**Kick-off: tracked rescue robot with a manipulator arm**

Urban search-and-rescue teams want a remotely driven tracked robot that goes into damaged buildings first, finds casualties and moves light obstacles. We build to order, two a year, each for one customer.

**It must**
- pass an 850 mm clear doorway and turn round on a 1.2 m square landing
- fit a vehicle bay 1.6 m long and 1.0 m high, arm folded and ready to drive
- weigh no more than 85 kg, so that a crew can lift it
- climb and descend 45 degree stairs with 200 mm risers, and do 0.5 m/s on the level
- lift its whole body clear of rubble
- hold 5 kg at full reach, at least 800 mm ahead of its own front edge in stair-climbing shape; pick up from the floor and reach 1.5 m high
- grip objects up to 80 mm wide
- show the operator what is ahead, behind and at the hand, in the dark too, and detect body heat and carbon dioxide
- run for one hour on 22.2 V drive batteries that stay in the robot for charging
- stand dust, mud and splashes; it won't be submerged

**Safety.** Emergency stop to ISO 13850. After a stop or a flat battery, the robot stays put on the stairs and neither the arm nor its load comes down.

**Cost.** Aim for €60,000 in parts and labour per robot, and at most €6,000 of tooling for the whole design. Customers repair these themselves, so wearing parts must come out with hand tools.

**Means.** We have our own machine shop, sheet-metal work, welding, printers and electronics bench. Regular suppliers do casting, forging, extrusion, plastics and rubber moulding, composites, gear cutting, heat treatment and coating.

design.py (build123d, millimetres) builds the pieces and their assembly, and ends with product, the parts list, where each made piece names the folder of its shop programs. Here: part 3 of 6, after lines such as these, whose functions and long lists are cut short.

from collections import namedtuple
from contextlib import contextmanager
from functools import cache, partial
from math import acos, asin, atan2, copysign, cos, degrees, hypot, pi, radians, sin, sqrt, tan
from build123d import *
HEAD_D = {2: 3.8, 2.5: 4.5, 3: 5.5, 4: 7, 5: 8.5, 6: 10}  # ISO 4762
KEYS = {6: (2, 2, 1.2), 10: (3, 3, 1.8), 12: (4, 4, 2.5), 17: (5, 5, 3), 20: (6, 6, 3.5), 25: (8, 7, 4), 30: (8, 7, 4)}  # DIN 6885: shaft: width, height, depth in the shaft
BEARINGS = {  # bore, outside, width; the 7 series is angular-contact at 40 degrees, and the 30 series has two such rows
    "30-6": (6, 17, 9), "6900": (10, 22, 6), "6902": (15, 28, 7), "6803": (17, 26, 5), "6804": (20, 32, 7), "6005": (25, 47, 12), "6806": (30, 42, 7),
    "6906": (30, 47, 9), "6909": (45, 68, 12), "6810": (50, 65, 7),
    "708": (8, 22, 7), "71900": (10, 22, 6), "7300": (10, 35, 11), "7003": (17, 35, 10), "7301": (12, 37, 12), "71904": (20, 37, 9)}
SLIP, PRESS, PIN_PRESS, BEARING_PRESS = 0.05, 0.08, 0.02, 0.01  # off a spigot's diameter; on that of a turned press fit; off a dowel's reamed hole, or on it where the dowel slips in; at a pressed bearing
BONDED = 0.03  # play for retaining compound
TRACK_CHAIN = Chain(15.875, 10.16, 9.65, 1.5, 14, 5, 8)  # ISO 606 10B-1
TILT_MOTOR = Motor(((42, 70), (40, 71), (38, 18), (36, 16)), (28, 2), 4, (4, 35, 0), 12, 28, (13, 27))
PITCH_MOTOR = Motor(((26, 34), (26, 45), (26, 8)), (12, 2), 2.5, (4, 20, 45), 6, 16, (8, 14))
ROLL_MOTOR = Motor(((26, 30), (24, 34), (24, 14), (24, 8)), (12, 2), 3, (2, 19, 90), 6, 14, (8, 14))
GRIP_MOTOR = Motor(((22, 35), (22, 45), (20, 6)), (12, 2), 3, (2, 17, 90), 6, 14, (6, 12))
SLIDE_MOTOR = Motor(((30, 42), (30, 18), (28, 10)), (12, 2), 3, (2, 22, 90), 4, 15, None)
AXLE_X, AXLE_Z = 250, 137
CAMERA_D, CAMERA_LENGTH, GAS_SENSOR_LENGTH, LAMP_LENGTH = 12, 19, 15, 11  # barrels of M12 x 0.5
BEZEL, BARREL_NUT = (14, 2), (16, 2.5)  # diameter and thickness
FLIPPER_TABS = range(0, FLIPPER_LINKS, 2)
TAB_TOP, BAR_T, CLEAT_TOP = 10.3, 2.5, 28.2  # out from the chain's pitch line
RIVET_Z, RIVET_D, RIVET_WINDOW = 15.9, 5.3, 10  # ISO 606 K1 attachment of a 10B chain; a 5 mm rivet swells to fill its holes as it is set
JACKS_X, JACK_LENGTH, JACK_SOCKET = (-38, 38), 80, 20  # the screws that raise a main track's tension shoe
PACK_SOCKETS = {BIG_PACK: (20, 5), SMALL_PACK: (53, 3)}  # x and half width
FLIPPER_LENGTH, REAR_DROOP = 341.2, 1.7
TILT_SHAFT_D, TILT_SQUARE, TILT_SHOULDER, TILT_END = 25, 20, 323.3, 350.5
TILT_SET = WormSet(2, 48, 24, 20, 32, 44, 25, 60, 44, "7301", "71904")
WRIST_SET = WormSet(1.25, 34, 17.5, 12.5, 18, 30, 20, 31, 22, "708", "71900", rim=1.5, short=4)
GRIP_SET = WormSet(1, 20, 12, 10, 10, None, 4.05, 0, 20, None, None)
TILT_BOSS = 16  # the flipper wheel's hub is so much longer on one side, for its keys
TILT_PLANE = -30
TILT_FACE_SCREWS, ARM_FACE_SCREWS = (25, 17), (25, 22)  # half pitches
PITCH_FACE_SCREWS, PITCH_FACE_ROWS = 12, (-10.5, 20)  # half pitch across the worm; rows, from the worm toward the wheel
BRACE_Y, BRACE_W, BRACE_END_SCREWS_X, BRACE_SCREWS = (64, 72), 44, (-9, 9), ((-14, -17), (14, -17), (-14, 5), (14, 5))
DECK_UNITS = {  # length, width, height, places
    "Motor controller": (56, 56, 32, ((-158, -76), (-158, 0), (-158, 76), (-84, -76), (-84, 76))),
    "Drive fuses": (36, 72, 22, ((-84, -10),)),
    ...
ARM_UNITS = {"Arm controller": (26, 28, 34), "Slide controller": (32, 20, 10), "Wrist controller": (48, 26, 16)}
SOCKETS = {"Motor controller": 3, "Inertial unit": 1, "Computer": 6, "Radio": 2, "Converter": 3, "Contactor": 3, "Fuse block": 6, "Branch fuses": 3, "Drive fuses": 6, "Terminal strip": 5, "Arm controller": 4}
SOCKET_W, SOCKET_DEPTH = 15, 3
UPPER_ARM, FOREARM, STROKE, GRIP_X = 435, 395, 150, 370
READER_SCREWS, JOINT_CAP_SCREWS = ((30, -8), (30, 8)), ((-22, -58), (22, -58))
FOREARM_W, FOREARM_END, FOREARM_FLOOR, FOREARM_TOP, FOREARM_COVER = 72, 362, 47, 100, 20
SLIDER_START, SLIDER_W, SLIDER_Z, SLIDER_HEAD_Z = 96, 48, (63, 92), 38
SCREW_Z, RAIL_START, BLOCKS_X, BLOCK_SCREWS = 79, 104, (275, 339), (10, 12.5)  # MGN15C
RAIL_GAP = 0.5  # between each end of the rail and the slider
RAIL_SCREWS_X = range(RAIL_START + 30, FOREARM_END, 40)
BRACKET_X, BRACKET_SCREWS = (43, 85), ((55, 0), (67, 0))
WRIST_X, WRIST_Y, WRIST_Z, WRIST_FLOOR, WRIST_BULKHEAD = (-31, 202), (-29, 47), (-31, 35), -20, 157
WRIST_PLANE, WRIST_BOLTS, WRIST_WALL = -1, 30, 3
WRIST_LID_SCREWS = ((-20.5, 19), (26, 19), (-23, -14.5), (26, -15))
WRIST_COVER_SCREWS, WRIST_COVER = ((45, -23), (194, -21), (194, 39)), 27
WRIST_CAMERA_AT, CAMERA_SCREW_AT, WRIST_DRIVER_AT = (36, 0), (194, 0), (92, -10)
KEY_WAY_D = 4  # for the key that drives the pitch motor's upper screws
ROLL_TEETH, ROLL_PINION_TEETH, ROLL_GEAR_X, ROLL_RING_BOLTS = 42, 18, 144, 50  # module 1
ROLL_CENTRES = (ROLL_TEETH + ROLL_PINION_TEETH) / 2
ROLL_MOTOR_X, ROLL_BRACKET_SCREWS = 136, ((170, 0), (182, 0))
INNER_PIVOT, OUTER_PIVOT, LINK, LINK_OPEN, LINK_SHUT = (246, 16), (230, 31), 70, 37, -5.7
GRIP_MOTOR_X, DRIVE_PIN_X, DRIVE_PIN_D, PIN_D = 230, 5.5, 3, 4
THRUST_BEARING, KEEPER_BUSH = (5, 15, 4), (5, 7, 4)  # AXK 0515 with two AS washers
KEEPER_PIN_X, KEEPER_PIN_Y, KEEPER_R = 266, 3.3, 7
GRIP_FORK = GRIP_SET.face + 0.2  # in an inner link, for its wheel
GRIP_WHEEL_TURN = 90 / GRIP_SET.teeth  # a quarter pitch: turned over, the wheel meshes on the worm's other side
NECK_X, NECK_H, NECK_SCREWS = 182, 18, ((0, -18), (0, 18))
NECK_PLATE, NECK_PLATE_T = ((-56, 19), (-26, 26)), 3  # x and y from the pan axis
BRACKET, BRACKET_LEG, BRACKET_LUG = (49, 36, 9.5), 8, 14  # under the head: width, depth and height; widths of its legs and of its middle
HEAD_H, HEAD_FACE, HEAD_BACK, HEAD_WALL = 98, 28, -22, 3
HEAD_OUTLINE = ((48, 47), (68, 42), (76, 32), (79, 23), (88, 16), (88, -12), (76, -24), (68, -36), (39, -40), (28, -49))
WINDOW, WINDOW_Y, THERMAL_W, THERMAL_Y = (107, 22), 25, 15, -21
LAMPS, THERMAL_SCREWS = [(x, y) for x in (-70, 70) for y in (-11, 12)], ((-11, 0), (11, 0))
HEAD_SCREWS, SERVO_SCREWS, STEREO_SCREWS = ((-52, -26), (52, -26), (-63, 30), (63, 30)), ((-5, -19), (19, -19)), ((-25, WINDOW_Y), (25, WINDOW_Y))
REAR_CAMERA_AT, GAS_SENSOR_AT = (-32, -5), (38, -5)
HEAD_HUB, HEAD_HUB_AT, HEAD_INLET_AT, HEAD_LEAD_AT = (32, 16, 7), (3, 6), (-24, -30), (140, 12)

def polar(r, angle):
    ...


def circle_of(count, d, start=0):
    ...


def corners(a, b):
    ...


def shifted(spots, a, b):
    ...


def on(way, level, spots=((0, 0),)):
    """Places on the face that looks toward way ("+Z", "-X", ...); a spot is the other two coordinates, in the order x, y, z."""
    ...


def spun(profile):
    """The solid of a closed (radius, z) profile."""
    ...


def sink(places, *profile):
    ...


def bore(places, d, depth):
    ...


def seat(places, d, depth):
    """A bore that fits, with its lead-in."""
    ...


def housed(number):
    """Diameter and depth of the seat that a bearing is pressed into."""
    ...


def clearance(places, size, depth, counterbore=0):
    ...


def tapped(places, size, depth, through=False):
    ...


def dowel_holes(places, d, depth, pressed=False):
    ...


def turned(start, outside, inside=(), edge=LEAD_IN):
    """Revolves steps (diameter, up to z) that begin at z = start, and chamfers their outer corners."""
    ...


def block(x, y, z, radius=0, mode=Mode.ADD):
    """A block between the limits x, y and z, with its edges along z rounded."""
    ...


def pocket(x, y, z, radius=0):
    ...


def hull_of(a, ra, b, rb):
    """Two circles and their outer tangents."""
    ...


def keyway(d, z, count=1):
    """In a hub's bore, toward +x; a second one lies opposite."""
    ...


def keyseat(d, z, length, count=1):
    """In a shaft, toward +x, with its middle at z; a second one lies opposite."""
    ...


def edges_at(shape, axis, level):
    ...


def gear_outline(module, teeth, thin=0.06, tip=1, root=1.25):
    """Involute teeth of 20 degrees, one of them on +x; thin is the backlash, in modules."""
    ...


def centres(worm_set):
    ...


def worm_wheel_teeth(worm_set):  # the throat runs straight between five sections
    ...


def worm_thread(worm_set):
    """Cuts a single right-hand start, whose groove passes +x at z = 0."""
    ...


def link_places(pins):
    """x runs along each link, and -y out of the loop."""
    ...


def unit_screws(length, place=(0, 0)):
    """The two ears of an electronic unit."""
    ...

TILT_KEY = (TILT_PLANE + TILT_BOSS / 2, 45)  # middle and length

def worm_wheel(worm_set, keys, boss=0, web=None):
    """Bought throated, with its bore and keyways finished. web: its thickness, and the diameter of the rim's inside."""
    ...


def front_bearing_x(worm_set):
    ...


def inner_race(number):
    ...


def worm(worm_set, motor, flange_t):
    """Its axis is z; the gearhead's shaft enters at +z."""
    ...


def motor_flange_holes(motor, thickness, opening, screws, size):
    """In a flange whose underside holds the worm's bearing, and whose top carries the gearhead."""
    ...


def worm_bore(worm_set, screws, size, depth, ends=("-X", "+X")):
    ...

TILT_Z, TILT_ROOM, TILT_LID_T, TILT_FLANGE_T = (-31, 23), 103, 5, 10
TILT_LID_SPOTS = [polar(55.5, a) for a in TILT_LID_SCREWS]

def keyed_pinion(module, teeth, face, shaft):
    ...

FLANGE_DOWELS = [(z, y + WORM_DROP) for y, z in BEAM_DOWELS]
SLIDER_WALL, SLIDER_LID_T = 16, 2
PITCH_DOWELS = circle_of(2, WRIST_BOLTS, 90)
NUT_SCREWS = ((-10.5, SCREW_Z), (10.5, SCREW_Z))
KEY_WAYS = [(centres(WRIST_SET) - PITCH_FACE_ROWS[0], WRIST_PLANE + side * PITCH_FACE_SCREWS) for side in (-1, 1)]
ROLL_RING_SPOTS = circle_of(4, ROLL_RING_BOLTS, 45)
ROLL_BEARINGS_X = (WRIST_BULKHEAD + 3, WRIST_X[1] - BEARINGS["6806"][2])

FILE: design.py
def make_wrist_housing():
    near, far = WRIST_Z
    with BuildPart() as housing:
        block(WRIST_X, WRIST_Y, WRIST_Z, 7)
        fillet(edges_at(housing.part, 2, near), 4)
        pocket((40, 184), (-16, 36), (near, near + 1.5), 5)
        x0, y0, y1 = WRIST_X[0] + 3.5, WRIST_Y[0] + WRIST_WALL, WRIST_Y[1] - WRIST_WALL
        with BuildSketch(Plane.XY.offset(WRIST_FLOOR)) as room:
            Polygon((x0, y0), (WRIST_BULKHEAD, y0), (WRIST_BULKHEAD, y1), (x0, y1), align=None)
            with Locations(WRIST_COVER_SCREWS[0]):
                Circle(4.5, mode=Mode.SUBTRACT)
            fillet(room.vertices().filter_by(lambda v: v.Y < y0 + 0.1 or v.Y > y1 - 0.1), 6.5)
        extrude(amount=far - WRIST_FLOOR, mode=Mode.SUBTRACT)
        with BuildSketch(Plane.XY.offset(WRIST_FLOOR)) as sump:  # under the pitch motor and the roll gear
            Polygon((36, 4), (125, 4), (125, -18), (WRIST_BULKHEAD, -18), (WRIST_BULKHEAD, y1), (36, y1), align=None)
            fillet(sump.vertices(), 6.5)
        extrude(amount=near + 4.5 - WRIST_FLOOR, mode=Mode.SUBTRACT)
        bore(on("-Z", near), 27, WRIST_FLOOR - near)
        seat(on("+X", WRIST_X[1]), BEARINGS["6806"][1], WRIST_X[1] - ROLL_BEARINGS_X[0])
        bore(on("+X", WRIST_X[1]), 38, WRIST_X[1] - WRIST_BULKHEAD)
        bore(on("+X", WRIST_X[1], [WRIST_CAMERA_AT]), CAMERA_D + 0.2, WRIST_X[1] - WRIST_BULKHEAD + 3)
        bore(on("+X", WRIST_X[1], KEY_WAYS), KEY_WAY_D + 0.1, WRIST_X[1] - WRIST_BULKHEAD + 3)
        bore(on("+Y", WRIST_Y[1], [HEAD_LEAD_AT]), 9, WRIST_WALL)  # the head's lead
        tapped(on("+Y", WRIST_Y[1], [CAMERA_SCREW_AT]), 3, 6, through=True)
        tapped(on("+X", WRIST_X[1], ROLL_RING_SPOTS), 3, 6)
        tapped(on("+Y", WRIST_Y[1], shifted(NECK_SCREWS, NECK_X, 0)), 3, 8)
        tapped(on("+Z", far, WRIST_COVER_SCREWS + ROLL_BRACKET_SCREWS), 3, 8)
        tapped(on("+Z", WRIST_FLOOR, [(x, -y) for x, y in WRIST_LID_SCREWS] + unit_screws(48, WRIST_DRIVER_AT)), 3, 6)
    return housing.part


def make_wrist_cover():
    (x0, x1), (y0, y1) = WRIST_X, WRIST_Y
    with BuildPart() as cover:
        block(WRIST_X, WRIST_Y, (0, WRIST_COVER), 7)
        fillet(edges_at(cover.part, 2, WRIST_COVER), 6)
        for x in (14, 72, 130, 188):
            with BuildSketch():
                Polygon((x - 9, y1), (x - 9, y0), (x - 3, y0 - 5), (x + 3, y0 - 5), (x + 9, y0), (x + 9, y1), (x + 3, y1 + 5), (x - 3, y1 + 5), align=None)
            extrude(amount=WRIST_COVER - 6)
        pocket((x0 + 2.5, x1 - 2.5), (y0 + 2.5, y1 - 2.5), (0, WRIST_COVER - 3), 5)
        with BuildSketch():
            with Locations(*WRIST_COVER_SCREWS):
                Circle(5.7)
        extrude(amount=WRIST_COVER - 3)
        clearance(on("+Z", WRIST_COVER, WRIST_COVER_SCREWS), 3, WRIST_COVER, WRIST_COVER - 6)
    return cover.part


PITCH_Z, PITCH_Y, PITCH_ROOM, PITCH_LID_T, PITCH_FLANGE_T = (-15, 19), (-43.5, 25.5), 47, 6, 6
PITCH_X = (WRIST_SET.short - WRIST_SET.half, WRIST_SET.half)
PITCH_SPOTS = [(side * PITCH_FACE_SCREWS, y) for side in (-1, 1) for y in PITCH_FACE_ROWS]  # seen along the worm
PITCH_RELIEF = (16, 1)  # in the motor flange, over the inner ring of the worm's bearing: diameter and depth


def make_pitch_housing():
    with BuildPart() as housing:
        block(PITCH_X, PITCH_Y, PITCH_Z)
        fillet(edges_at(housing.part, 0, PITCH_X[0]).filter_by(Axis.Z), 6.5)
        seat(on("-Z", PITCH_Z[0]), PITCH_ROOM, WRIST_SET.hub / 2 - PITCH_Z[0])
        seat(on("-Z", WRIST_SET.hub / 2), *housed("6804"))
        bore(on("+Z", PITCH_Z[1]), 27, 4)
        worm_bore(WRIST_SET, [(y, x) for x, y in PITCH_SPOTS], 3, 7, ends=("+X",))
        bore(on("-X", PITCH_X[0], [(-centres(WRIST_SET), 0)]), 15, 4)
        clearance(on("+Z", PITCH_Z[1], WRIST_LID_SCREWS), 3, PITCH_Z[1] - PITCH_Z[0])
    return housing.part


def make_pitch_lid():
    """It lies turned over on the housing, so its x runs the other way."""
    start, face = WRIST_SET.hub / 2, -PITCH_Z[0]
    with BuildPart() as lid:
        block((-PITCH_X[1], -PITCH_X[0]), PITCH_Y, (face, face + PITCH_LID_T), 6.5)
        turned(start, ((PITCH_ROOM - SLIP, face),), edge=0)
        seat(on("-Z", start), *housed("6804"))
        bore(on("+Z", face + PITCH_LID_T), 27, PITCH_LID_T)
        clearance(on("+Z", face + PITCH_LID_T, [(-x, y) for x, y in WRIST_LID_SCREWS]), 3, PITCH_LID_T)
    return lid.part


def make_pitch_wheel():
    return worm_wheel(WRIST_SET, 1)


def make_pitch_worm():
    return worm(WRIST_SET, PITCH_MOTOR, PITCH_FLANGE_T)


def make_pitch_motor_flange():
    with BuildPart() as flange:
        block((-17.5, 17.5), (PITCH_FACE_ROWS[0] - 3, PITCH_FACE_ROWS[1] + 3), (0, PITCH_FLANGE_T), 3)
        motor_flange_holes(PITCH_MOTOR, PITCH_FLANGE_T, PITCH_MOTOR.pilot[0], PITCH_SPOTS, 3)
        bore(on("-Z", 0), *PITCH_RELIEF)
    return flange.part


PITCH_SHOULDER, PITCH_FACE, PITCH_KEY, PITCH_BORE = WRIST_SET.hub / 2 + BEARINGS["6804"][2], SLIDER_HEAD_Z + WRIST_PLANE, 16, 10


def make_pitch_shaft():
    start = 0.2 - PITCH_SHOULDER
    with BuildPart() as shaft:
        turned(start, ((WRIST_SET.bore, PITCH_SHOULDER), (23.5, PITCH_FACE - 6), (SLIDER_W + 4, PITCH_FACE), (16 - SLIP, PITCH_FACE + 3)), ((PITCH_BORE, PITCH_FACE + 3),))
        keyseat(WRIST_SET.bore, 0, PITCH_KEY)
        tapped(on("+Z", PITCH_FACE, circle_of(4, WRIST_BOLTS, 45)), 4, 6, through=True)
        dowel_holes(on("+Z", PITCH_FACE, PITCH_DOWELS), 4, 6, pressed=True)
        tapped(on("-Z", start, circle_of(3, 15, 60)), 2.5, 5)
    return shaft.part


def make_pitch_retainer():
    with BuildPart() as retainer:
        turned(0, ((23.5, 4),), ((PITCH_BORE, 4),))
        clearance(on("+Z", 4, circle_of(3, 15, 60)), 2.5, 4)
    return retainer.part


def make_roll_spacer():
    _, outside, width = BEARINGS["6806"]
    with BuildPart() as spacer:
        turned(ROLL_BEARINGS_X[0] + width, ((outside - 0.2, ROLL_BEARINGS_X[1]),), ((38, ROLL_BEARINGS_X[1]),))
    return spacer.part


def make_roll_ring():
    with BuildPart() as ring:
        turned(0, ((58, 3),), ((38, 3),), edge=0)
        clearance(on("+Z", 3, ROLL_RING_SPOTS), 3, 3)
    return ring.part


ROLL_FACE, ROLL_SEAT_D, ROLL_SET_SCREW_X, ROLL_FLAT = 6, 28, 153.5, 13.2
ROLL_CLIP, SHANK_START = (26.6, 1.5), ROLL_GEAR_X - 4  # DIN 471 for 28: groove and thickness


def make_roll_gear():
    with BuildPart() as gear:
        extrude(Pos(0, 0, ROLL_GEAR_X) * gear_outline(1, ROLL_TEETH), amount=ROLL_FACE)
        turned(ROLL_GEAR_X + ROLL_FACE, ((38, WRIST_BULKHEAD - 0.3), (33.5, ROLL_BEARINGS_X[0])), edge=0)
        with BuildSketch(Plane.XY.offset(ROLL_GEAR_X)):  # two flats drive the gripper's shank
            Circle(ROLL_SEAT_D / 2)
            Rectangle(2 * ROLL_FLAT + SLIP, ROLL_SEAT_D + 2, mode=Mode.INTERSECT)
        extrude(amount=ROLL_BEARINGS_X[0] - ROLL_GEAR_X, mode=Mode.SUBTRACT)
        tapped(on("-X", -19, [(0, ROLL_SET_SCREW_X)]), 4, 6, through=True)
    return gear.part


def make_roll_pinion():
    return keyed_pinion(1, ROLL_PINION_TEETH, ROLL_FACE, ROLL_MOTOR.shaft)


def make_roll_bracket():
    far = WRIST_Z[1]
    with BuildPart() as bracket:
        with BuildSketch(Plane.XZ):
            Polygon((ROLL_MOTOR_X, ROLL_CENTRES - 10), (ROLL_MOTOR_X + 4, ROLL_CENTRES - 10), (ROLL_MOTOR_X + 4, far + 7), (WRIST_BULKHEAD + 3, far + 7),
                    (WRIST_BULKHEAD + 3, far), (188, far), (188, far + 11), (ROLL_MOTOR_X, far + 11), align=None)
        extrude(amount=13, both=True)
        seat(on("-X", ROLL_MOTOR_X, [(0, ROLL_CENTRES)]), ROLL_MOTOR.pilot[0], 4)
        clearance(on("-X", ROLL_MOTOR_X, shifted(circle_of(2, ROLL_MOTOR.spots[1]), 0, ROLL_CENTRES)), 3, 4)
        clearance(on("+Z", far + 11, ROLL_BRACKET_SCREWS), 3, 11)
    return bracket.part


# ---------------------------------------------------------------- gripper: x as in the wrist, y toward a finger, z along the pins
PALM_HALF, PALM_SLOT, PALM_BACK, PALM_FACE, LINK_HALF, KNUCKLE_HALF = 14.5, 10, 220, GRIP_MOTOR_X + 3, 19, 25
LEAVES, LEAF_T, LEAF_PITCH, LEAF_W, LEAF_BOW = 5, 5, 6.2, 10, 6  # each outer link is a stack of bowed leaves on two pins
LEAF_LINE = Edge.make_three_point_arc((0, 0), (LINK / 2, LEAF_BOW), (LINK, 0))
LEAF_PINS = [tuple(LEAF_LINE @ t)[:2] for t in (1 / 3, 2 / 3)]
STACK_HALF, EAR_Y = ((LEAVES - 1) * LEAF_PITCH + LEAF_T) / 2, OUTER_PIVOT[1] - 7
KEEPER_PINS = [(KEEPER_PIN_X, side * KEEPER_PIN_Y) for side in (-1, 1)]


def make_gripper_body():
    (ix, iy), (ox, oy) = INNER_PIVOT, OUTER_PIVOT
    with BuildPart() as shank:
        turned(SHANK_START, ((ROLL_SEAT_D - SLIP, ROLL_GEAR_X - ROLL_CLIP[1] - 0.1), (ROLL_CLIP[0], ROLL_GEAR_X), (ROLL_SEAT_D - SLIP, ROLL_BEARINGS_X[0] + 0.2),
                             (BEARINGS["6806"][0], WRIST_X[1]), (33.5, 208), (42, PALM_BACK + 1)), edge=0.2)
        add(spun([(0, PALM_BACK - 1), (21, PALM_BACK - 1), (22, PALM_BACK), (0, PALM_BACK)]))
        split(bisect_by=Plane.XY.offset(PALM_BACK), keep=Keep.BOTTOM)
    with BuildPart() as body:
        with BuildSketch() as palm:
            half = [(PALM_BACK, oy + 6), (ox + 6, oy + 6), (ox + 6, EAR_Y), (ix + 7, iy + 6)]
            Polygon(*((x, -y) for x, y in half), *half[::-1], align=None)
            fillet(palm.vertices(), 5.5)
            with Locations(((ix + KEEPER_PIN_X) / 2, 0)):  # a nose for the worm's keeper
                SlotCenterToCenter(KEEPER_PIN_X - ix, 2 * KEEPER_R)
            fillet(palm.vertices().filter_by(lambda v: abs(v.X - ix - 7) < 1e-3 and abs(v.Y) < KEEPER_R + 0.1), 5.5)
        extrude(amount=PALM_HALF, both=True)
        block((PALM_BACK, PALM_BACK + 8), (-EAR_Y, EAR_Y), (-LINK_HALF, LINK_HALF))
        for side in (-1, 1):  # forks for the outer links
            pocket((PALM_BACK + 2.5, ix), (9 - EAR_Y, EAR_Y - 9), sorted((side * PALM_HALF, side * LINK_HALF)), 5.5)
            block((PALM_BACK, ox + 6), sorted((side * (EAR_Y - 9), side * (oy + 6))), (-LINK_HALF, LINK_HALF), 5.5)
            pocket((PALM_BACK - 1, ix), sorted((side * EAR_Y, side * (oy + 7))), (-STACK_HALF - 0.2, STACK_HALF + 0.2))
        add(shank.part.rotate(Axis.Y, 90))
        pocket((PALM_FACE, KEEPER_PIN_X + KEEPER_R + 1), (-oy, oy), (-PALM_SLOT, PALM_SLOT))
        bore(on("-X", SHANK_START), 23, GRIP_MOTOR_X - SHANK_START)
        bore(on("+X", PALM_FACE), GRIP_MOTOR.pilot[0], 3)
        clearance(on("+X", PALM_FACE, circle_of(2, GRIP_MOTOR.spots[1])), GRIP_MOTOR.screw, 3)
        bore(on("+Z", LINK_HALF, [(x, side * y) for x, y in (INNER_PIVOT, OUTER_PIVOT) for side in (-1, 1)]), PIN_D - PIN_PRESS, 2 * LINK_HALF)
        dowel_holes(on("+Z", PALM_HALF, KEEPER_PINS), DRIVE_PIN_D, 2 * PALM_HALF, pressed=True)
        for side in (-1, 1):
            pocket((SHANK_START, ROLL_BEARINGS_X[0] + 0.2), sorted((side * 20, side * ROLL_FLAT)), (-10, 10))
    return body.part


GRIP_WORM_X, GRIP_WORM_BORE = (PALM_FACE + 3, PALM_FACE + 22), 10


def make_grip_worm():
    """Its origin lies between the two wheels. The gearhead carries one end, and its journal runs in the keeper's bush."""
    start, end = (x - INNER_PIVOT[0] for x in GRIP_WORM_X)
    with BuildPart() as shaft:
        turned(start, ((GRIP_SET.worm_d + 2 * GRIP_SET.module, end), (KEEPER_BUSH[0] - 0.02, end + THRUST_BEARING[2] + KEEPER_BUSH[2])), edge=0.3)
        worm_thread(GRIP_SET)
        seat(on("-Z", start), GRIP_MOTOR.shaft + BONDED, GRIP_WORM_BORE)
        keyway(GRIP_MOTOR.shaft, (start, start + GRIP_WORM_BORE - 3))
    return shaft.part


def make_worm_keeper():
    """As the fingers squeeze, their wheels push the worm against it."""
    face = GRIP_WORM_X[1] + THRUST_BEARING[2]
    with BuildPart() as keeper:
        with BuildSketch():
            with BuildLine():
                Polyline((KEEPER_PIN_X, KEEPER_R), (face, KEEPER_R), (face, -KEEPER_R), (KEEPER_PIN_X, -KEEPER_R))
                ThreePointArc((KEEPER_PIN_X, -KEEPER_R), (KEEPER_PIN_X + KEEPER_R, 0), (KEEPER_PIN_X, KEEPER_R))
            make_face()
        extrude(amount=PALM_SLOT - SLIP, both=True)
        seat(on("-X", face), KEEPER_BUSH[1], KEEPER_BUSH[2] + 0.5)
        dowel_holes(on("+Z", PALM_SLOT, KEEPER_PINS), DRIVE_PIN_D, 2 * PALM_SLOT, pressed=True)
    return keeper.part


def make_grip_wheel():
    with BuildPart() as wheel:
        worm_wheel_teeth(GRIP_SET)
        bore(on("+Z", GRIP_SET.face / 2), GRIP_SET.bore, GRIP_SET.face)
        bore(on("+Z", GRIP_SET.face / 2, [polar(DRIVE_PIN_X, -GRIP_WHEEL_TURN)]), DRIVE_PIN_D, GRIP_SET.face)
    return wheel.part


def make_inner_link():
    with BuildPart() as link:
        extrude(hull_of((0, 0), 7, (LINK, 0), 4.5), amount=PALM_SLOT - 0.2, both=True)
        with Locations((LINK, 0)):
            Cylinder(4.5, 2 * LINK_HALF)
        pocket((-8, 13), (-8, 8), (-GRIP_FORK / 2, GRIP_FORK / 2))
        bore(on("+Z", LINK_HALF, ((0, 0), (LINK, 0))), GRIP_SET.bore, 2 * LINK_HALF)
        bore(on("+Z", LINK_HALF, [(DRIVE_PIN_X, 0)]), DRIVE_PIN_D - PIN_PRESS, 2 * LINK_HALF)
    return link.part


def make_link_leaf():
    with BuildPart() as leaf:
        with BuildSketch():
            SlotArc(LEAF_LINE, LEAF_W)
        extrude(amount=LEAF_T)
        bore(on("+Z", LEAF_T, ((0, 0), (LINK, 0))), GRIP_SET.bore, LEAF_T)
        dowel_holes(on("+Z", LEAF_T, LEAF_PINS), DRIVE_PIN_D, LEAF_T, pressed=True)
    return leaf.part


FINGER_BACK = (OUTER_PIVOT[0] - INNER_PIVOT[0], OUTER_PIVOT[1] - INNER_PIVOT[1])
FINGER_FACE, FINGER_T, FINGER_ROOT, FINGER_TIP = -9, 7, 36, 116
KNUCKLE_PLAN = ((FINGER_ROOT, FINGER_FACE + FINGER_T), (27, 0), (16, 14), (-14, 23), (-26, 21), (-26, 6), (-4, FINGER_FACE))  # from the blade's back round to its face
KNUCKLE_TAPER, KNUCKLE_EDGE, FORK_END = 18, 3, -9.5  # x from which the knuckle narrows to the blade; radius of its edges; x to which it is forked
LINK_POCKET, KNUCKLE_FLUTES = (10, 7), (5, 17, 3)  # x and y to which the inner link has room; x to which the flutes run, y of their floor, and width


def make_finger():
    """Its origin is the inner link's pin. Two thin cheeks reach back over the links."""
    with BuildPart() as finger:
        with BuildSketch() as plan:
            Polygon((FINGER_TIP, FINGER_FACE), (FINGER_TIP, FINGER_FACE + FINGER_T), *KNUCKLE_PLAN, align=None)
            fillet(plan.vertices().filter_by(lambda v: v.X < 0), 7)
            fillet(plan.vertices().filter_by(lambda v: 10 < v.X < FINGER_TIP), 12)
        extrude(amount=KNUCKLE_HALF, both=True)
        fillet([e for z in (-KNUCKLE_HALF, KNUCKLE_HALF) for e in edges_at(finger.part, 2, z) if e.center().X < FINGER_TIP - 1], KNUCKLE_EDGE)
        with BuildSketch(Plane.XZ) as side:
            half = [(FINGER_TIP, LINK_HALF), (FINGER_ROOT, LINK_HALF), (KNUCKLE_TAPER, KNUCKLE_HALF + 1), (-40, KNUCKLE_HALF + 1)]
            Polygon(*half, *((x, -z) for x, z in half[::-1]), align=None)
            fillet(side.vertices().filter_by(lambda v: abs(v.X - FINGER_ROOT) < 1e-3), 8)
            with Locations((FORK_END - 30, 0)):
                RectangleRounded(60, 2 * LINK_HALF + 0.4, 6.5, mode=Mode.SUBTRACT)
        extrude(amount=40, both=True, mode=Mode.INTERSECT)
        with BuildSketch(Plane.XZ.offset(-LINK_POCKET[1])):
            with Locations((LINK_POCKET[0] - 30, 0)):
                RectangleRounded(60, 2 * LINK_HALF + 0.4, 6.5)
        extrude(amount=20, mode=Mode.SUBTRACT)
        with BuildSketch(Plane.XZ.offset(-KNUCKLE_FLUTES[1])):  # the gaps between the leaves run on into the knuckle's back
            with Locations((KNUCKLE_FLUTES[0] - 10, 0)):
                with GridLocations(0, LEAF_PITCH, 1, LEAVES - 1):
                    SlotOverall(20, KNUCKLE_FLUTES[2])
        extrude(amount=-10, mode=Mode.SUBTRACT)
        for x in range(FINGER_ROOT + 12, FINGER_TIP - 10, 18):  # grooves in the gripping face
            pocket((x, x + 7), (FINGER_FACE, FINGER_FACE + 0.6), (-LINK_HALF, LINK_HALF))
        bore(on("+Z", KNUCKLE_HALF, ((0, 0), FINGER_BACK)), PIN_D - PIN_PRESS, 2 * KNUCKLE_HALF)
    return finger.part


# ---------------------------------------------------------------- head: its origin is on the pan axis, y is up, z out of its face
NECK_LIP, HORN_SCREWS = 3, ((-5, 0), (5, 0))
HORN_Y = NECK_LIP + 2 * BEARINGS["6803"][2] - HEAD_H / 2
HORN_SCREW_SEAT = NECK_H - 3.2
NECK_LEAD_AT = (HEAD_LEAD_AT[0] - NECK_X, -HEAD_LEAD_AT[1])


def make_neck_plate():
    (x0, x1), (y0, y1) = NECK_PLATE
    with BuildPart() as plate:
        with BuildSketch() as plan:
            Polygon((x1, y0), (x1, y1), (x0 + 30, y1), (x0, y1 - 6), (x0, y0 + 6), (x0 + 30, y0), align=None)
            fillet(plan.vertices(), 6)
        extrude(amount=NECK_PLATE_T)
        clearance(on("+Z", NECK_PLATE_T, NECK_SCREWS), 3, NECK_PLATE_T)
        bore(on("+Z", NECK_PLATE_T, [NECK_LEAD_AT]), PITCH_BORE, NECK_PLATE_T)  # for the bush of the head's lead
    return plate.part


def make_neck():
    with BuildPart() as neck:
        turned(NECK_PLATE_T, ((43, NECK_PLATE_T + 3), (24, NECK_H - 0.5), (19.8, NECK_H + NECK_LIP), (BEARINGS["6803"][0], HORN_Y + NECK_H + HEAD_H / 2 - 0.1)), edge=0.3)
        clearance(on("+Z", NECK_PLATE_T + 3, NECK_SCREWS), 3, 3)
        clearance(on("-Z", NECK_PLATE_T, HORN_SCREWS), 2.5, 2 * NECK_H, HORN_SCREW_SEAT - NECK_PLATE_T)
    return neck.part


def head_outline(inset=0):
    with BuildSketch() as outline:
        Polygon(*HEAD_OUTLINE[::-1], (0, HEAD_H / 2 + 0.5), *((-x, y) for x, y in HEAD_OUTLINE), align=None)
        fillet(outline.vertices(), 9)
        if inset:
            offset(amount=-inset)
    return outline.sketch


def pan_seat(side):
    """Half of the bracket under the head, and of the boss in which the two shells clamp the neck's two bearings; side: 1 in front, -1 behind."""
    _, outside, width = BEARINGS["6803"]
    (wide, deep, high), low = BRACKET, -HEAD_H / 2
    block((-wide / 2, wide / 2), (low - high, low + 2), sorted((0, side * deep / 2)), 1.5)
    for way in (-1, 1):  # recesses between the legs and the middle
        pocket(sorted((way * BRACKET_LUG / 2, way * (wide / 2 - BRACKET_LEG))), (low - high, low - 1), sorted((side * (deep / 2 - 5), side * deep)))
    block((-17, 17), (low + 1.5, HORN_Y + 2), sorted((0, side * 17)))
    bore(on("-Y", low - high), 25, high + 0.5)
    sink(on("-Y", low), (11, 0), (11, NECK_LIP), (outside / 2, NECK_LIP), (outside / 2, NECK_LIP + 2 * width), (11, NECK_LIP + 2 * width), (11, HORN_Y + 2 - low))


def make_head_front():
    face = Plane.XY.offset(HEAD_FACE)
    with BuildPart() as shell:
        extrude(head_outline(), amount=HEAD_FACE)
        fillet(edges_at(shell.part, 2, HEAD_FACE), 2.5)
        extrude(head_outline(HEAD_WALL), amount=HEAD_FACE - 4, mode=Mode.SUBTRACT)
        with BuildSketch(face):  # rims round the window and the thermal camera, pads round the lamps
            with Locations((0, WINDOW_Y)):
                SlotOverall(WINDOW[0] + 10, WINDOW[1] + 10)
            with Locations((0, THERMAL_Y)):
                Circle(16)
            with Locations((-LAMPS[-1][0], 0.5), (LAMPS[-1][0], 0.5)):
                RectangleRounded(22, 44, 9)
        extrude(amount=1.5)
        with BuildSketch(face):  # sunk panels
            with BuildLine():
                Polyline((24, -36), (56, -31), (62, -25), (54, -17), (54, 5), (21, 5))
                ThreePointArc((21, 5), (31, -18), (24, -36))
            make_face()
            mirror(about=Plane.YZ)
            with Locations((0, 3), (0, -42)):
                SlotOverall(30, 5)
        extrude(amount=-1.2, mode=Mode.SUBTRACT)
        with BuildSketch():
            with Locations(*HEAD_SCREWS):
                Circle(4)
        extrude(amount=HEAD_FACE - 4)
        with BuildSketch(face.offset(2)):
            with Locations((0, WINDOW_Y)):
                SlotOverall(WINDOW[0] + 0.6, WINDOW[1] + 0.6)
            with Locations((0, THERMAL_Y)):
                Rectangle(THERMAL_W + 0.3, THERMAL_W + 0.3)
        extrude(amount=-7, mode=Mode.SUBTRACT)
        sink(on("+Z", HEAD_FACE + 2, LAMPS), (BEZEL[0] / 2 + 0.2, 0), (BEZEL[0] / 2 + 0.2, 3), (CAMERA_D / 2 + 0.15, 3), (CAMERA_D / 2 + 0.15, 7))
        bore(on("-Z", HEAD_FACE - 4, shifted(THERMAL_SCREWS, 0, THERMAL_Y)), 1.8, 4.7)
        bore(on("-Z", 0, HEAD_SCREWS), 2.3, 12)
        pan_seat(1)
    return shell.part


SERVO_HALF = 10


def make_head_back():
    def body(inset):
        return loft([head_outline(inset), Pos(0, 0, HEAD_BACK + inset) * scale(head_outline(inset), 0.94, about=(0, 0, 0), mode=Mode.PRIVATE)], mode=Mode.PRIVATE)
    floor = HEAD_BACK + HEAD_WALL
    with BuildPart() as shell:
        add(body(0))
        add(body(HEAD_WALL), mode=Mode.SUBTRACT)
        for spots, top in ((HEAD_SCREWS, 0), (STEREO_SCREWS, HEAD_FACE - 22), (SERVO_SCREWS, -SERVO_HALF)):
            with BuildSketch(Plane.XY.offset(floor)):
                with Locations(*spots):
                    Circle(5)
            extrude(amount=top - floor)
            clearance(on("-Z", HEAD_BACK, spots), 3, top - HEAD_BACK, top - HEAD_BACK - 4)
        with BuildSketch(Plane.XZ.offset(-HEAD_H / 2 + 5)):  # a rib on the crown
            with Locations((4, -7)):
                SlotOverall(54, 13)
        extrude(amount=-8)
        bore(on("-Z", HEAD_BACK, (REAR_CAMERA_AT, GAS_SENSOR_AT)), CAMERA_D + 0.2, HEAD_WALL)
        bore(on("-Z", HEAD_BACK, [HEAD_INLET_AT]), 9, HEAD_WALL)  # the head's lead
        pan_seat(-1)
    return shell.part


# ---------------------------------------------------------------- bought parts
def make_screw(standard, size, length):
    r = size / 2
    head, depth = {"ISO4762": ([(r, 0), (HEAD_D[size] / 2, 0), (HEAD_D[size] / 2, 0.92 * size), (HEAD_D[size] / 2 - 0.08 * size, size), (0, size)], 0.55),
                   "ISO7380": ([(r, 0), (0.95 * size, 0), (0.95 * size, 0.1 * size), (0.72 * size, 0.38 * size), (0.42 * size, 0.55 * size), (0, 0.55 * size)], 0.35),
                   "ISO10642": ([(r, -0.62 * size), (1.12 * size, 0), (0, 0)], 0.4),
                   "ISO4026": ([(r, 0), (0, 0)], 0.4)}[standard]
    with BuildPart() as screw:
        add(spun([(0, -length), (r, -length), *head]))
        with BuildSketch(Plane.XY.offset(head[-1][1])):
            RegularPolygon((0.4 if standard == "ISO4762" else 0.28) * size, 6, major_radius=False)
        extrude(amount=-depth * size, mode=Mode.SUBTRACT)
    return screw.part


def make_jack_screw():
    with BuildPart() as screw:
        turned(-JACK_LENGTH, ((6, 0),), edge=0.6)
        with BuildSketch():
            RegularPolygon(5, 6, major_radius=False)
        extrude(amount=4)
    return screw.part


def make_nut(size, across, height):
    with BuildPart() as nut:
        with BuildSketch():
            RegularPolygon(across / 2, 6, major_radius=False)
            Circle(size / 2, mode=Mode.SUBTRACT)
        extrude(amount=height)
    return nut.part


def make_circlip():
    with BuildPart() as clip:
        with BuildSketch():
            with Locations((0, -0.7)):
                Circle(ROLL_CLIP[0] / 2 + 2.5)
            Circle(ROLL_CLIP[0] / 2, mode=Mode.SUBTRACT)
            Rectangle(3, ROLL_CLIP[0], align=(Align.CENTER, Align.MIN), mode=Mode.SUBTRACT)
        extrude(amount=ROLL_CLIP[1])
    return clip.part


def make_tapping_screw(d, length):
    r = d / 2
    with BuildPart() as screw:
        add(spun([(0, -length), (0.2 * r, -length), (r, 0.8 * d - length), (r, 0), (1.9 * r, 0), (1.9 * r, 0.45 * d), (1.25 * r, 0.83 * d), (0, 0.83 * d)]))
    return screw.part


RIVET_GRIP = BAR_T + TRACK_CHAIN.plate


def make_rivet():
    with BuildPart() as rivet:
        with BuildSketch():
            RegularPolygon(0.875 * RIVET_D, 12)
        extrude(amount=0.6 * RIVET_D, taper=38)
        Cylinder(RIVET_D / 2, RIVET_GRIP, align=(Align.CENTER, Align.CENTER, Align.MAX))
        mirror(about=Plane.XY.offset(-RIVET_GRIP / 2))
    return rivet.part


def make_tube(outside, inside, length, edge=0.3):
    """Dowel pins, bushes, standoffs and rings."""
    with BuildPart() as tube:
        turned(0, ((outside, length),), ((inside, length),) if inside else (), edge)
    return tube.part


def make_bearing_ring(number, which):
    inside, outside, width = BEARINGS[number]
    race = inner_race(number)
    return make_tube(race, inside, width) if which == "inner" else make_tube(outside, race + 0.4, width)


def make_key(width, height, length):
    with BuildPart() as key:
        with BuildSketch(Plane.YZ):
            SlotOverall(length, width, rotation=90)
        extrude(amount=height)
    return key.part


def roller_chain(chain, pins, tabs=()):
    """tabs: the links that carry K1 attachments. Those of odd number are inner links."""
    gap, half = chain.inside / 2, chain.pitch / 2

    @cache
    def chain_link(inner, tab):
        z, r = (gap, chain.height / 2) if inner else (gap + chain.plate, 0.45 * chain.height)
        with BuildPart() as link:
            with BuildSketch(Plane.XY.offset(z)):
                eye = [(half + x, y) for x, y in circle_of(8, 2 * r, 22.5 - 135)[:6]]
                Polygon(*eye, *((-x, -y) for x, y in eye), align=None)
                if tab:
                    Rectangle(14, TAB_TOP, align=(Align.CENTER, Align.MAX))
            extrude(amount=chain.plate)
            if tab:
                block((-7, 7), (-TAB_TOP, chain.plate - TAB_TOP), (z, RIVET_Z + 8))
                bore(on("-Y", -TAB_TOP, [(0, RIVET_Z)]), RIVET_D, chain.plate)
            if not inner:  # the pins' riveted ends
                with BuildSketch(Plane.XY.offset(z + chain.plate)):
                    with Locations((-half, 0), (half, 0)):
                        RegularPolygon(chain.pin / 2, 6)
                extrude(amount=1)
            mirror(about=Plane.XY)
            if inner:
                with BuildSketch():
                    with Locations((-half, 0), (half, 0)):
                        RegularPolygon(chain.roller / 2, 12)
                extrude(amount=gap, both=True)
        return link.part
    with BuildPart() as loop:
        add([place * chain_link(k % 2, k in tabs) for k, place in enumerate(link_places(pins))])
    return loop.part


def make_gearmotor(motor):
    """Its face is z = 0, and its body lies below."""
    with BuildPart() as case:
        ends = [-sum(length for _, length in motor.steps[:k]) for k in range(len(motor.steps) + 1)]
        steps = [(d - 0.2 * k, z) for k, ((d, _), z) in enumerate(zip(motor.steps, ends))][::-1]
        turned(ends[-1], (*steps, (motor.pilot[0] - SLIP, motor.pilot[1])))
        bore(on("+Z", motor.pilot[1]), motor.shaft + 0.1, motor.pilot[1] + 12.2)
        bore(on("+Z", 0, circle_of(*motor.spots)), motor.screw, 2 * motor.screw + 1)
    return case.part


def make_motor_shaft(motor):
    with BuildPart() as shaft:
        turned(-12, ((motor.shaft, motor.reach),), edge=0.3)
        if motor.key:
            w, h, t = KEYS[motor.shaft]
            block((0, motor.shaft / 2 + h - t), (-w / 2, w / 2), motor.key)
    return shaft.part


def socket_spots(length, width, count):
    """A row along the longer side."""
    row = [(k - (count - 1) / 2) * max(length, width) / count for k in range(count)]
    return [(s, 0) if length >= width else (0, s) for s in row]

def make_unit(name):
    """An electronic unit in its case, with two ears. Its keyed sockets lie in its top, or else in its ends."""
    length, width, height = (DECK_UNITS | ARM_UNITS)[name][:3]
    with BuildPart() as unit:
        block((-length / 2, length / 2), (-width / 2, width / 2), (0, height), 2)
        block((-length / 2 - 8, length / 2 + 8), (-5, 5), (0, 2), 2)
        clearance(on("+Z", 2, unit_screws(length)), 3, 2)
        if count := SOCKETS.get(name):
            half = min(max(length, width) / count - 3, SOCKET_W) / 2
            with BuildSketch(Plane.XY.offset(height)):
                with Locations(*socket_spots(length, width, count)):
                    Polygon((-half, -SOCKET_W / 2), (half, -SOCKET_W / 2), (half, SOCKET_W / 2), (1.5 - half, SOCKET_W / 2), (-half, SOCKET_W / 2 - 1.5), align=None, rotation=90 * (width > length))
            extrude(amount=-SOCKET_DEPTH, mode=Mode.SUBTRACT)
        else:
            for side in (-1, 1):
                pocket(sorted((side * (length / 2 - 1), side * length / 2)), (2 - width / 2, width / 2 - 2), (2.5, height - 0.8))
    return unit.part


def make_pack(size):
    with BuildPart() as pack:
        block(*((-length / 2, length / 2) for length in size), 4)
        x, half = PACK_SOCKETS[size]
        for side in (-1, 1):  # its keyed socket, either way round
            pocket((side * x - half, side * x + half), (size[1] / 2 - SOCKET_DEPTH, size[1] / 2), (-2 * half, 2 * half))
    return pack.part


def make_barrel_unit(length, bezel=True):
    """A camera, lamp or sensor; its bezel bears on z = 0."""
    with BuildPart() as unit:
        turned(-length, ((CAMERA_D, 0), BEZEL) if bezel else ((CAMERA_D, BEZEL[1]),), edge=0)
        sink(on("+Z", BEZEL[1]), (4, 0), (2.5, 1))
    return unit.part


def make_stop_button():
    with BuildPart() as button:
        turned(-26, ((16, 0), (20, 5), (12, 9), (26, 17)), edge=1.5)
    return button.part


def make_main_switch():
    with BuildPart() as switch:
        turned(-26, ((16, 0), (19, 2), (13, 4)))
    return switch.part


def make_encoder_reader():
    with BuildPart() as reader:
        block((24, 36), (-12, 12), (0, 6), 3)
        clearance(on("+Z", 6, READER_SCREWS), 3, 6)
    return reader.part


RAIL_H, BLOCK_L = 10, 42


def make_rail():
    low, ends = SLIDER_Z[0] - RAIL_H, (RAIL_START + RAIL_GAP, FOREARM_END - RAIL_GAP)
    with BuildPart() as rail:
        block(ends, (-7.5, 7.5), (low, SLIDER_Z[0]))
        for side in (-1, 1):
            pocket(ends, sorted((side * 6, side * 8)), (low + 1.5, low + 4.5))
        clearance(on("-Z", low, [(x, 0) for x in RAIL_SCREWS_X]), 3, RAIL_H, 5)
    return rail.part


def make_rail_block():
    low = SLIDER_Z[0] - RAIL_H
    with BuildPart() as carriage:
        block((-BLOCK_L / 2, BLOCK_L / 2), (-16, 16), (FOREARM_FLOOR, low + 6))
        pocket((-BLOCK_L, BLOCK_L), (-7.55, 7.55), (low - 0.05, low + 6))
        for side in (-1, 1):
            block((-BLOCK_L / 2, BLOCK_L / 2), sorted((side * 6.05, side * 8)), (low + 1.55, low + 4.45))
        bore(on("-Z", FOREARM_FLOOR, corners(*BLOCK_SCREWS)), 3, 5)
    return carriage.part


SCREW_BEARING_X, LOCK_NUT_T = BRACKET_X[1] - BEARINGS["30-6"][2], 6
COUPLING_X = (52, SCREW_BEARING_X - LOCK_NUT_T - 1)
COUPLING_SCREWS = ((55, SLIDE_MOTOR.shaft / 2), (65, 2))  # x, and the radius that each bears on


def make_ball_screw():
    """Its end has a journal, a thread M6 x 0.75 for the lock nut, and a flat for the coupling."""
    with BuildPart() as screw:
        turned(COUPLING_X[1] - 8, ((5, COUPLING_X[1] + 0.5), (6, BRACKET_X[1]), (8, SLIDER_START + SLIDER_WALL + STROKE + 6)), edge=0.3)
        pocket((-3, -COUPLING_SCREWS[1][1]), (-3, 3), (COUPLING_X[1] - 8, COUPLING_X[1]))
    return screw.part


def make_lock_nut():
    with BuildPart() as nut:
        add(make_nut(6, 10, LOCK_NUT_T - 1))
        turned(LOCK_NUT_T - 1, ((9, LOCK_NUT_T),), ((6, LOCK_NUT_T),), edge=0)
    return nut.part


def make_ball_nut():
    with BuildPart() as nut:
        turned(0, ((14 - SLIP, SLIDER_WALL),), edge=0.3)
        with BuildSketch():
            Circle(14)
            Rectangle(16, 30, mode=Mode.INTERSECT)
        extrude(amount=-4)
        bore(on("-Z", -4), 8.1, SLIDER_WALL + 4)
        clearance(on("+Z", 0, [(0, y) for y, _ in NUT_SCREWS]), 3, 4)
    return nut.part


def make_coupling():
    start, end = COUPLING_X
    with BuildPart() as coupling:
        turned(start, ((15, end),), ((SLIDE_MOTOR.shaft, start + 8), (5, end)), edge=0.3)
        for x, _ in COUPLING_SCREWS:
            bore(on("-X", -7.5, [(0, x)]), 3, 7.5)
    return coupling.part


def make_servo():
    with BuildPart() as servo:
        block((-10, 24), (HORN_Y + 4, HORN_Y + 30), (-SERVO_HALF, SERVO_HALF), 2)
        bore(on("-Y", HORN_Y + 4), 6.1, 8.1)
        bore(on("-Z", -SERVO_HALF, SERVO_SCREWS), 3, 8)
    return servo.part


def make_servo_horn():
    with BuildPart() as horn:
        turned(0, ((19.8, 3.9), (6, 12)), edge=0.3)
        bore(on("-Z", 0, HORN_SCREWS), 2.5, 3.9)
    return horn.part


def make_stereo_camera():
    with BuildPart() as camera:
        with BuildSketch(Plane.XY.offset(HEAD_FACE - 22)):
            with Locations((0, WINDOW_Y)):
                SlotOverall(*WINDOW)
        extrude(amount=22.5)
        sink(on("+Z", HEAD_FACE + 0.5, [(x, WINDOW_Y) for x in (-42, -15, 22, 42)]), (6, 0), (3.5, 1.5))
        bore(on("-Z", HEAD_FACE - 22, STEREO_SCREWS), 3, 8)
    return camera.part


def make_head_hub():
    with BuildPart() as hub:
        block(*((-size / 2, size / 2) for size in HEAD_HUB[:2]), (0, HEAD_HUB[2]), 2)
    return hub.part


def make_thermal_camera():
    with BuildPart() as camera:
        block((-THERMAL_W / 2, THERMAL_W / 2), (-THERMAL_W / 2, THERMAL_W / 2), (-10, 5))
        block((-14, 14), (-10, 10), (-2.5, 0))
        bore(on("+Z", 0, THERMAL_SCREWS), 2.4, 2.5)
        sink(on("+Z", 5), (3, 0), (1.5, 1))
    return camera.part


# ---------------------------------------------------------------- putting it together
# Every screw in a metal thread is set with medium-strength thread locker.
# "glue" is retaining compound on pinions, the grip's worm, encoder rings and cable bushes, and adhesive tape on the head's hub, the motor seal and the vent filter.
places, bodies, joins, joints, couples, drives, loops, cables, steps = {}, {"hull": []}, [], [], [], [], [], [], [[]]
ALONG, OVER = Rot(0, 90, 0), Rot(180, 0, 0)  # a piece's z laid along x; a piece turned over
SCREW_NAMES = {"ISO4762": "Cap screw", "ISO7380": "Button screw", "ISO10642": "Countersunk screw", "ISO4026": "Set screw"}


def point(frame, *at):
    return [round(v, 4) for v in (frame * Pos(*at)).position]


def way_of(frame, way):
    way = [int(way[0] + "1") * (axis == way[1]) for axis in "XYZ"] if isinstance(way, str) else way
    return [round(v, 6) for v in (frame * Pos(*way)).position - frame.position]


def angle_in(frame, other):
    """How far other's x is turned about frame's z."""
    x = way_of(frame.inverse() * other, "+X")
    return degrees(atan2(x[1], x[0]))


def copy_of(piece, body, place):
    places.setdefault(piece, []).append(place)
    bodies.setdefault(body, []).append(f"{piece}-{len(places[piece])}")
    return bodies[body][-1]


def step(copies, frame=None, way=None, travel=40, **how):
    """way: a direction of frame, or a list of moves in it, from the place outward."""
    if isinstance(way, list):
        how["path"] = [way_of(frame, move) for move in way]
    elif way:
        how |= {"from": way_of(frame, way), "travel": travel}
    steps[-1].append({"put": copies, **how})


def put(piece, body, place, way=None, travel=40, press=None, glue=None, **how):
    copy = copy_of(piece, body, place)
    step([copy], place, way, travel, **how)
    joins.extend([copy, other, kind] for other, kind in ((press, "press"), (glue, "glue")) if other)
    return copy


@contextmanager
def aside(name, frame, way, travel=40):
    """What is put inside is built first, and then comes as one."""
    steps.append([])
    yield
    group = {"group": name, "steps": steps.pop()}
    steps[-1].append(group)
    step(["@" + name], frame, way, travel)


def screws(standard, size, length, body, frame, spots, way="+Z", **how):
    copies = [copy_of(f"{SCREW_NAMES[standard]} M{size}x{length}", body, frame * spot) for spot in spots]
    step(copies, frame * spots[0], way, length + 2, **how)


def bearing(number, inner_body, outer_body, place, way, travel=30, shaft=None, housing=None):
    """It stands on place; the ring whose shaft or housing is named is pressed."""
    rings = copy_of(f"Bearing {number} inner ring", inner_body, place), copy_of(f"Bearing {number} outer ring", outer_body, place)
    step(list(rings), place, way, travel)
    joins.extend([ring, other, "press"] for ring, other in zip(rings, (shaft, housing)) if other)
    return rings


def key(shaft, length, body, place, way="+X"):
    w, h, t = KEYS[shaft]
    put(f"Key {w}x{h}x{length}", body, place * Pos(shaft / 2 - t, 0, 0), way, 10)


def dowels(d, length, body, frame, spots, pressed_in):
    """Each stands on its spot, and is pressed in from the spot's +z."""
    for spot in spots:
        put(f"Dowel pin {d}x{length}", body, frame * spot, "+Z", length + 2, press=pressed_in)


def panel_unit(piece, body, place, wall):
    """It comes from outside, and a nut holds it from behind the wall."""
    put(piece, body, place, "+Z")
    put("Barrel nut", body, place * Pos(0, 0, -wall - BARREL_NUT[1]), "-Z", 18)


def gearmotor(name, case_body, shaft_body, place, turn=0):
    """Both parts of the unit; place is its face."""
    parts = [copy_of(name, case_body, place), copy_of(name + " shaft", shaft_body, place * Rot(0, 0, turn))]
    step(parts, place, "-Z", 40)
    return parts


def hinge(name, fixed, frame, way="+Z", moves=None, span=None, **more):
    joints.append({"name": name, "type": "hinge", "on": fixed, "moves": moves or name, "at": point(frame, 0, 0, 0), "axis": way_of(frame, way), **({"range": span} if span else {}), **more})


def drive(joint, motor, rated, peak, speed, **more):
    drives.append({"joint": joint, "by": motor, "rated": rated, "peak": peak, "speed": speed, **more})


def worm_phase(worm_set, box, wheel):
    return 90 - (angle_in(box, wheel) + 90) * worm_set.teeth


def worm_line(worm_set, box):
    return box * Pos(0, -centres(worm_set), 0) * ALONG


def worm_stage(worm_set, piece, joint, fixed, box, wheel, wheel_place, sense):
    """Screws the worm into its wheel. sense is 1 where the joint turns the wheel about the box's z, else -1."""
    line, phase = worm_line(worm_set, box), worm_phase(worm_set, box, wheel_place)
    shaft = put(piece, joint + " worm", line * Rot(0, 0, phase), "+Z", 2 * worm_set.half, lead=pi * worm_set.module, at=point(line, 0, 0, 0))
    bearing(worm_set.rear, joint + " worm", fixed, line * Pos(0, 0, worm_set.half - BEARINGS[worm_set.rear][2]), "+Z", 12, shaft=shaft)
    hinge(joint + " worm", fixed, line)
    couples.append({"follows": joint + " worm", "drive": joint, "ratio": -sense * worm_set.teeth, "between": [shaft, wheel]})
    return phase


def worm_front(worm_set, joint, fixed, box, way="-Z", travel=20):
    bearing(worm_set.front, joint + " worm", fixed, worm_line(worm_set, box) * Pos(0, 0, front_bearing_x(worm_set)), way, travel)


def worm_motor(name, motor, flange, thickness, joint, fixed, face, phase, way="+Z"):
    """A gearmotor on its flange, which stands on face."""
    with aside(joint + " motor", face, way, 30):
        plate = put(flange, fixed, face)
        if flange == "Arm motor flange":
            dowels(4, 20, fixed, face, on("+Z", thickness / 2 - 10, FLANGE_DOWELS), plate)
        parts = gearmotor(name, fixed, joint + " worm", face * Pos(0, 0, thickness) * OVER, -phase)
        screws("ISO4762", motor.screw, thickness + 2 + 2 * (motor.screw == 5), fixed, face, on("-Z", motor.screw + 0.2, circle_of(*motor.spots)))
    return parts


def track(chain, bar, rubber, body, frame, pins, tabs=FLIPPER_TABS):
    """The chain is closed on its sprockets, and a cleat is riveted to each link that has tabs."""
    loop = put(chain, body, frame, in_place="wound")
    links = link_places(pins)
    for link in (links[k] for k in tabs):
        with aside(f"{rubber} {len(places.get(rubber, ())) + 1}", frame * link, "-Y", 20):
            insert = put(bar, body, frame * link)
            joins.append([put(rubber, body, frame * link, "-Y", 20), insert, "overmould"])
        step([copy_of("Rivet", body, frame * link * spot) for spot in on("-Y", -TAB_TOP - BAR_T, ((0, -RIVET_Z), (0, RIVET_Z)))], frame * link, "-Y", 25)
    return loop


LEFT = Pos(0, 0, AXLE_Z) * Rot(90, 0, 0)
SIDES = {"left": LEFT, "right": Rot(0, 0, 180) * LEFT}  # the right side is the left one, turned about
WORLD = Location()


def axles(side):
    """A side's two axles, the driven one first: flipper body, hub body, hub frame with x away from the hull, and the flipper's turn from it."""
    ends = ("front", "rear") if side == "left" else ("rear", "front")
    frames = SIDES[side] * Pos(-AXLE_X, 0, 0) * Rot(0, 0, 180), SIDES[side] * Pos(AXLE_X, 0, 0)
    return [(f"{end} flippers", hub, frame, (end == "rear") * (-REAR_DROOP if side == "left" else REAR_DROOP))
            for end, hub, frame in zip(ends, (f"{side} track", f"{side} idler"), frames)]


def tilt_back(side):
    """The closed face of a flipper gearbox, with x upward."""
    return SIDES[side] * Pos(-AXLE_X, 0, TILT_PLANE + TILT_Z[0]) * Rot(0, 0, 90) * OVER


def tilt_drive(side):
    flippers, _, hub, droop = axles(side)[0]
    shaft, box = hub * Rot(0, 0, droop), SIDES[side] * Pos(-AXLE_X, 0, TILT_PLANE)
    centre, line, half = shaft * Pos(0, 0, TILT_PLANE), worm_line(TILT_SET, box), TILT_SET.hub / 2
    with aside(flippers + " gearbox", WORLD, "+Z", 200):
        housing = put("Tilt housing", "hull", box)
        bearing("6005", flippers, "hull", box * Pos(0, 0, -half - BEARINGS["6005"][2]), "+Z", 60, housing=housing)
        with aside(flippers + " shaft", box, "+Z", 350):
            bar = put("Tilt shaft", flippers, shaft)
            for turn in (0, 180):
                key(TILT_SHAFT_D, TILT_KEY[1], flippers, shaft * Pos(0, 0, TILT_KEY[0]) * Rot(0, 0, turn))
            wheel = put("Tilt wheel", flippers, centre, "-Z", 350)
        with aside(flippers + " lid", box, "+Z", 400):
            lid = put("Tilt lid", "hull", box)
            bearing("6005", flippers, "hull", box * Pos(0, 0, half + TILT_BOSS), "-Z", 40, housing=lid)
        screws("ISO4762", 4, 12, "hull", box, on("+Z", TILT_Z[1] + TILT_LID_T, TILT_LID_SPOTS))
        phase = worm_stage(TILT_SET, "Tilt worm", flippers, "hull", box, wheel, centre, -1)
        worm_front(TILT_SET, flippers, "hull", box)
        cap, face, spots = line * Pos(0, 0, -TILT_SET.half) * OVER, line * Pos(0, 0, TILT_SET.half), corners(*TILT_FACE_SCREWS[::-1])
        put("Tilt worm cap", "hull", cap, "+Z")
        screws("ISO4762", 4, 16, "hull", cap, on("+Z", 6, spots))
        motor = worm_motor("Tilt gearmotor", TILT_MOTOR, "Tilt motor flange", TILT_FLANGE_T, flippers, "hull", face, phase)
        screws("ISO4762", 4, 20, "hull", face, on("+Z", TILT_FLANGE_T, spots))
        back = tilt_back(side)
        put("Tilt encoder ring", flippers, back * Pos(0, 0, 3.5), "+Z", 310, glue=bar)
        put("Encoder reader", "hull", back, "+X", 60)
        screws("ISO4762", 3, 10, "hull", back, on("+Z", 6, READER_SCREWS))
        put("Tilt brace", "hull", SIDES[side] * Pos(-AXLE_X, BRACE_Y[0], 0) * Rot(-90, 0, 0), "+Z")
        screws("ISO7380", 5, 16, "hull", box, on("+Y", BRACE_Y[1], BRACE_SCREWS))
    hinge(flippers, "hull", hub, "-Z", span=[-145, 145])
    drive(flippers, motor, 180, 400, 13)  # 0.177 N m x 66 x 0.72 x 48 x 0.45; at that efficiency the worm locks itself, and the motor's brake keeps it from creeping
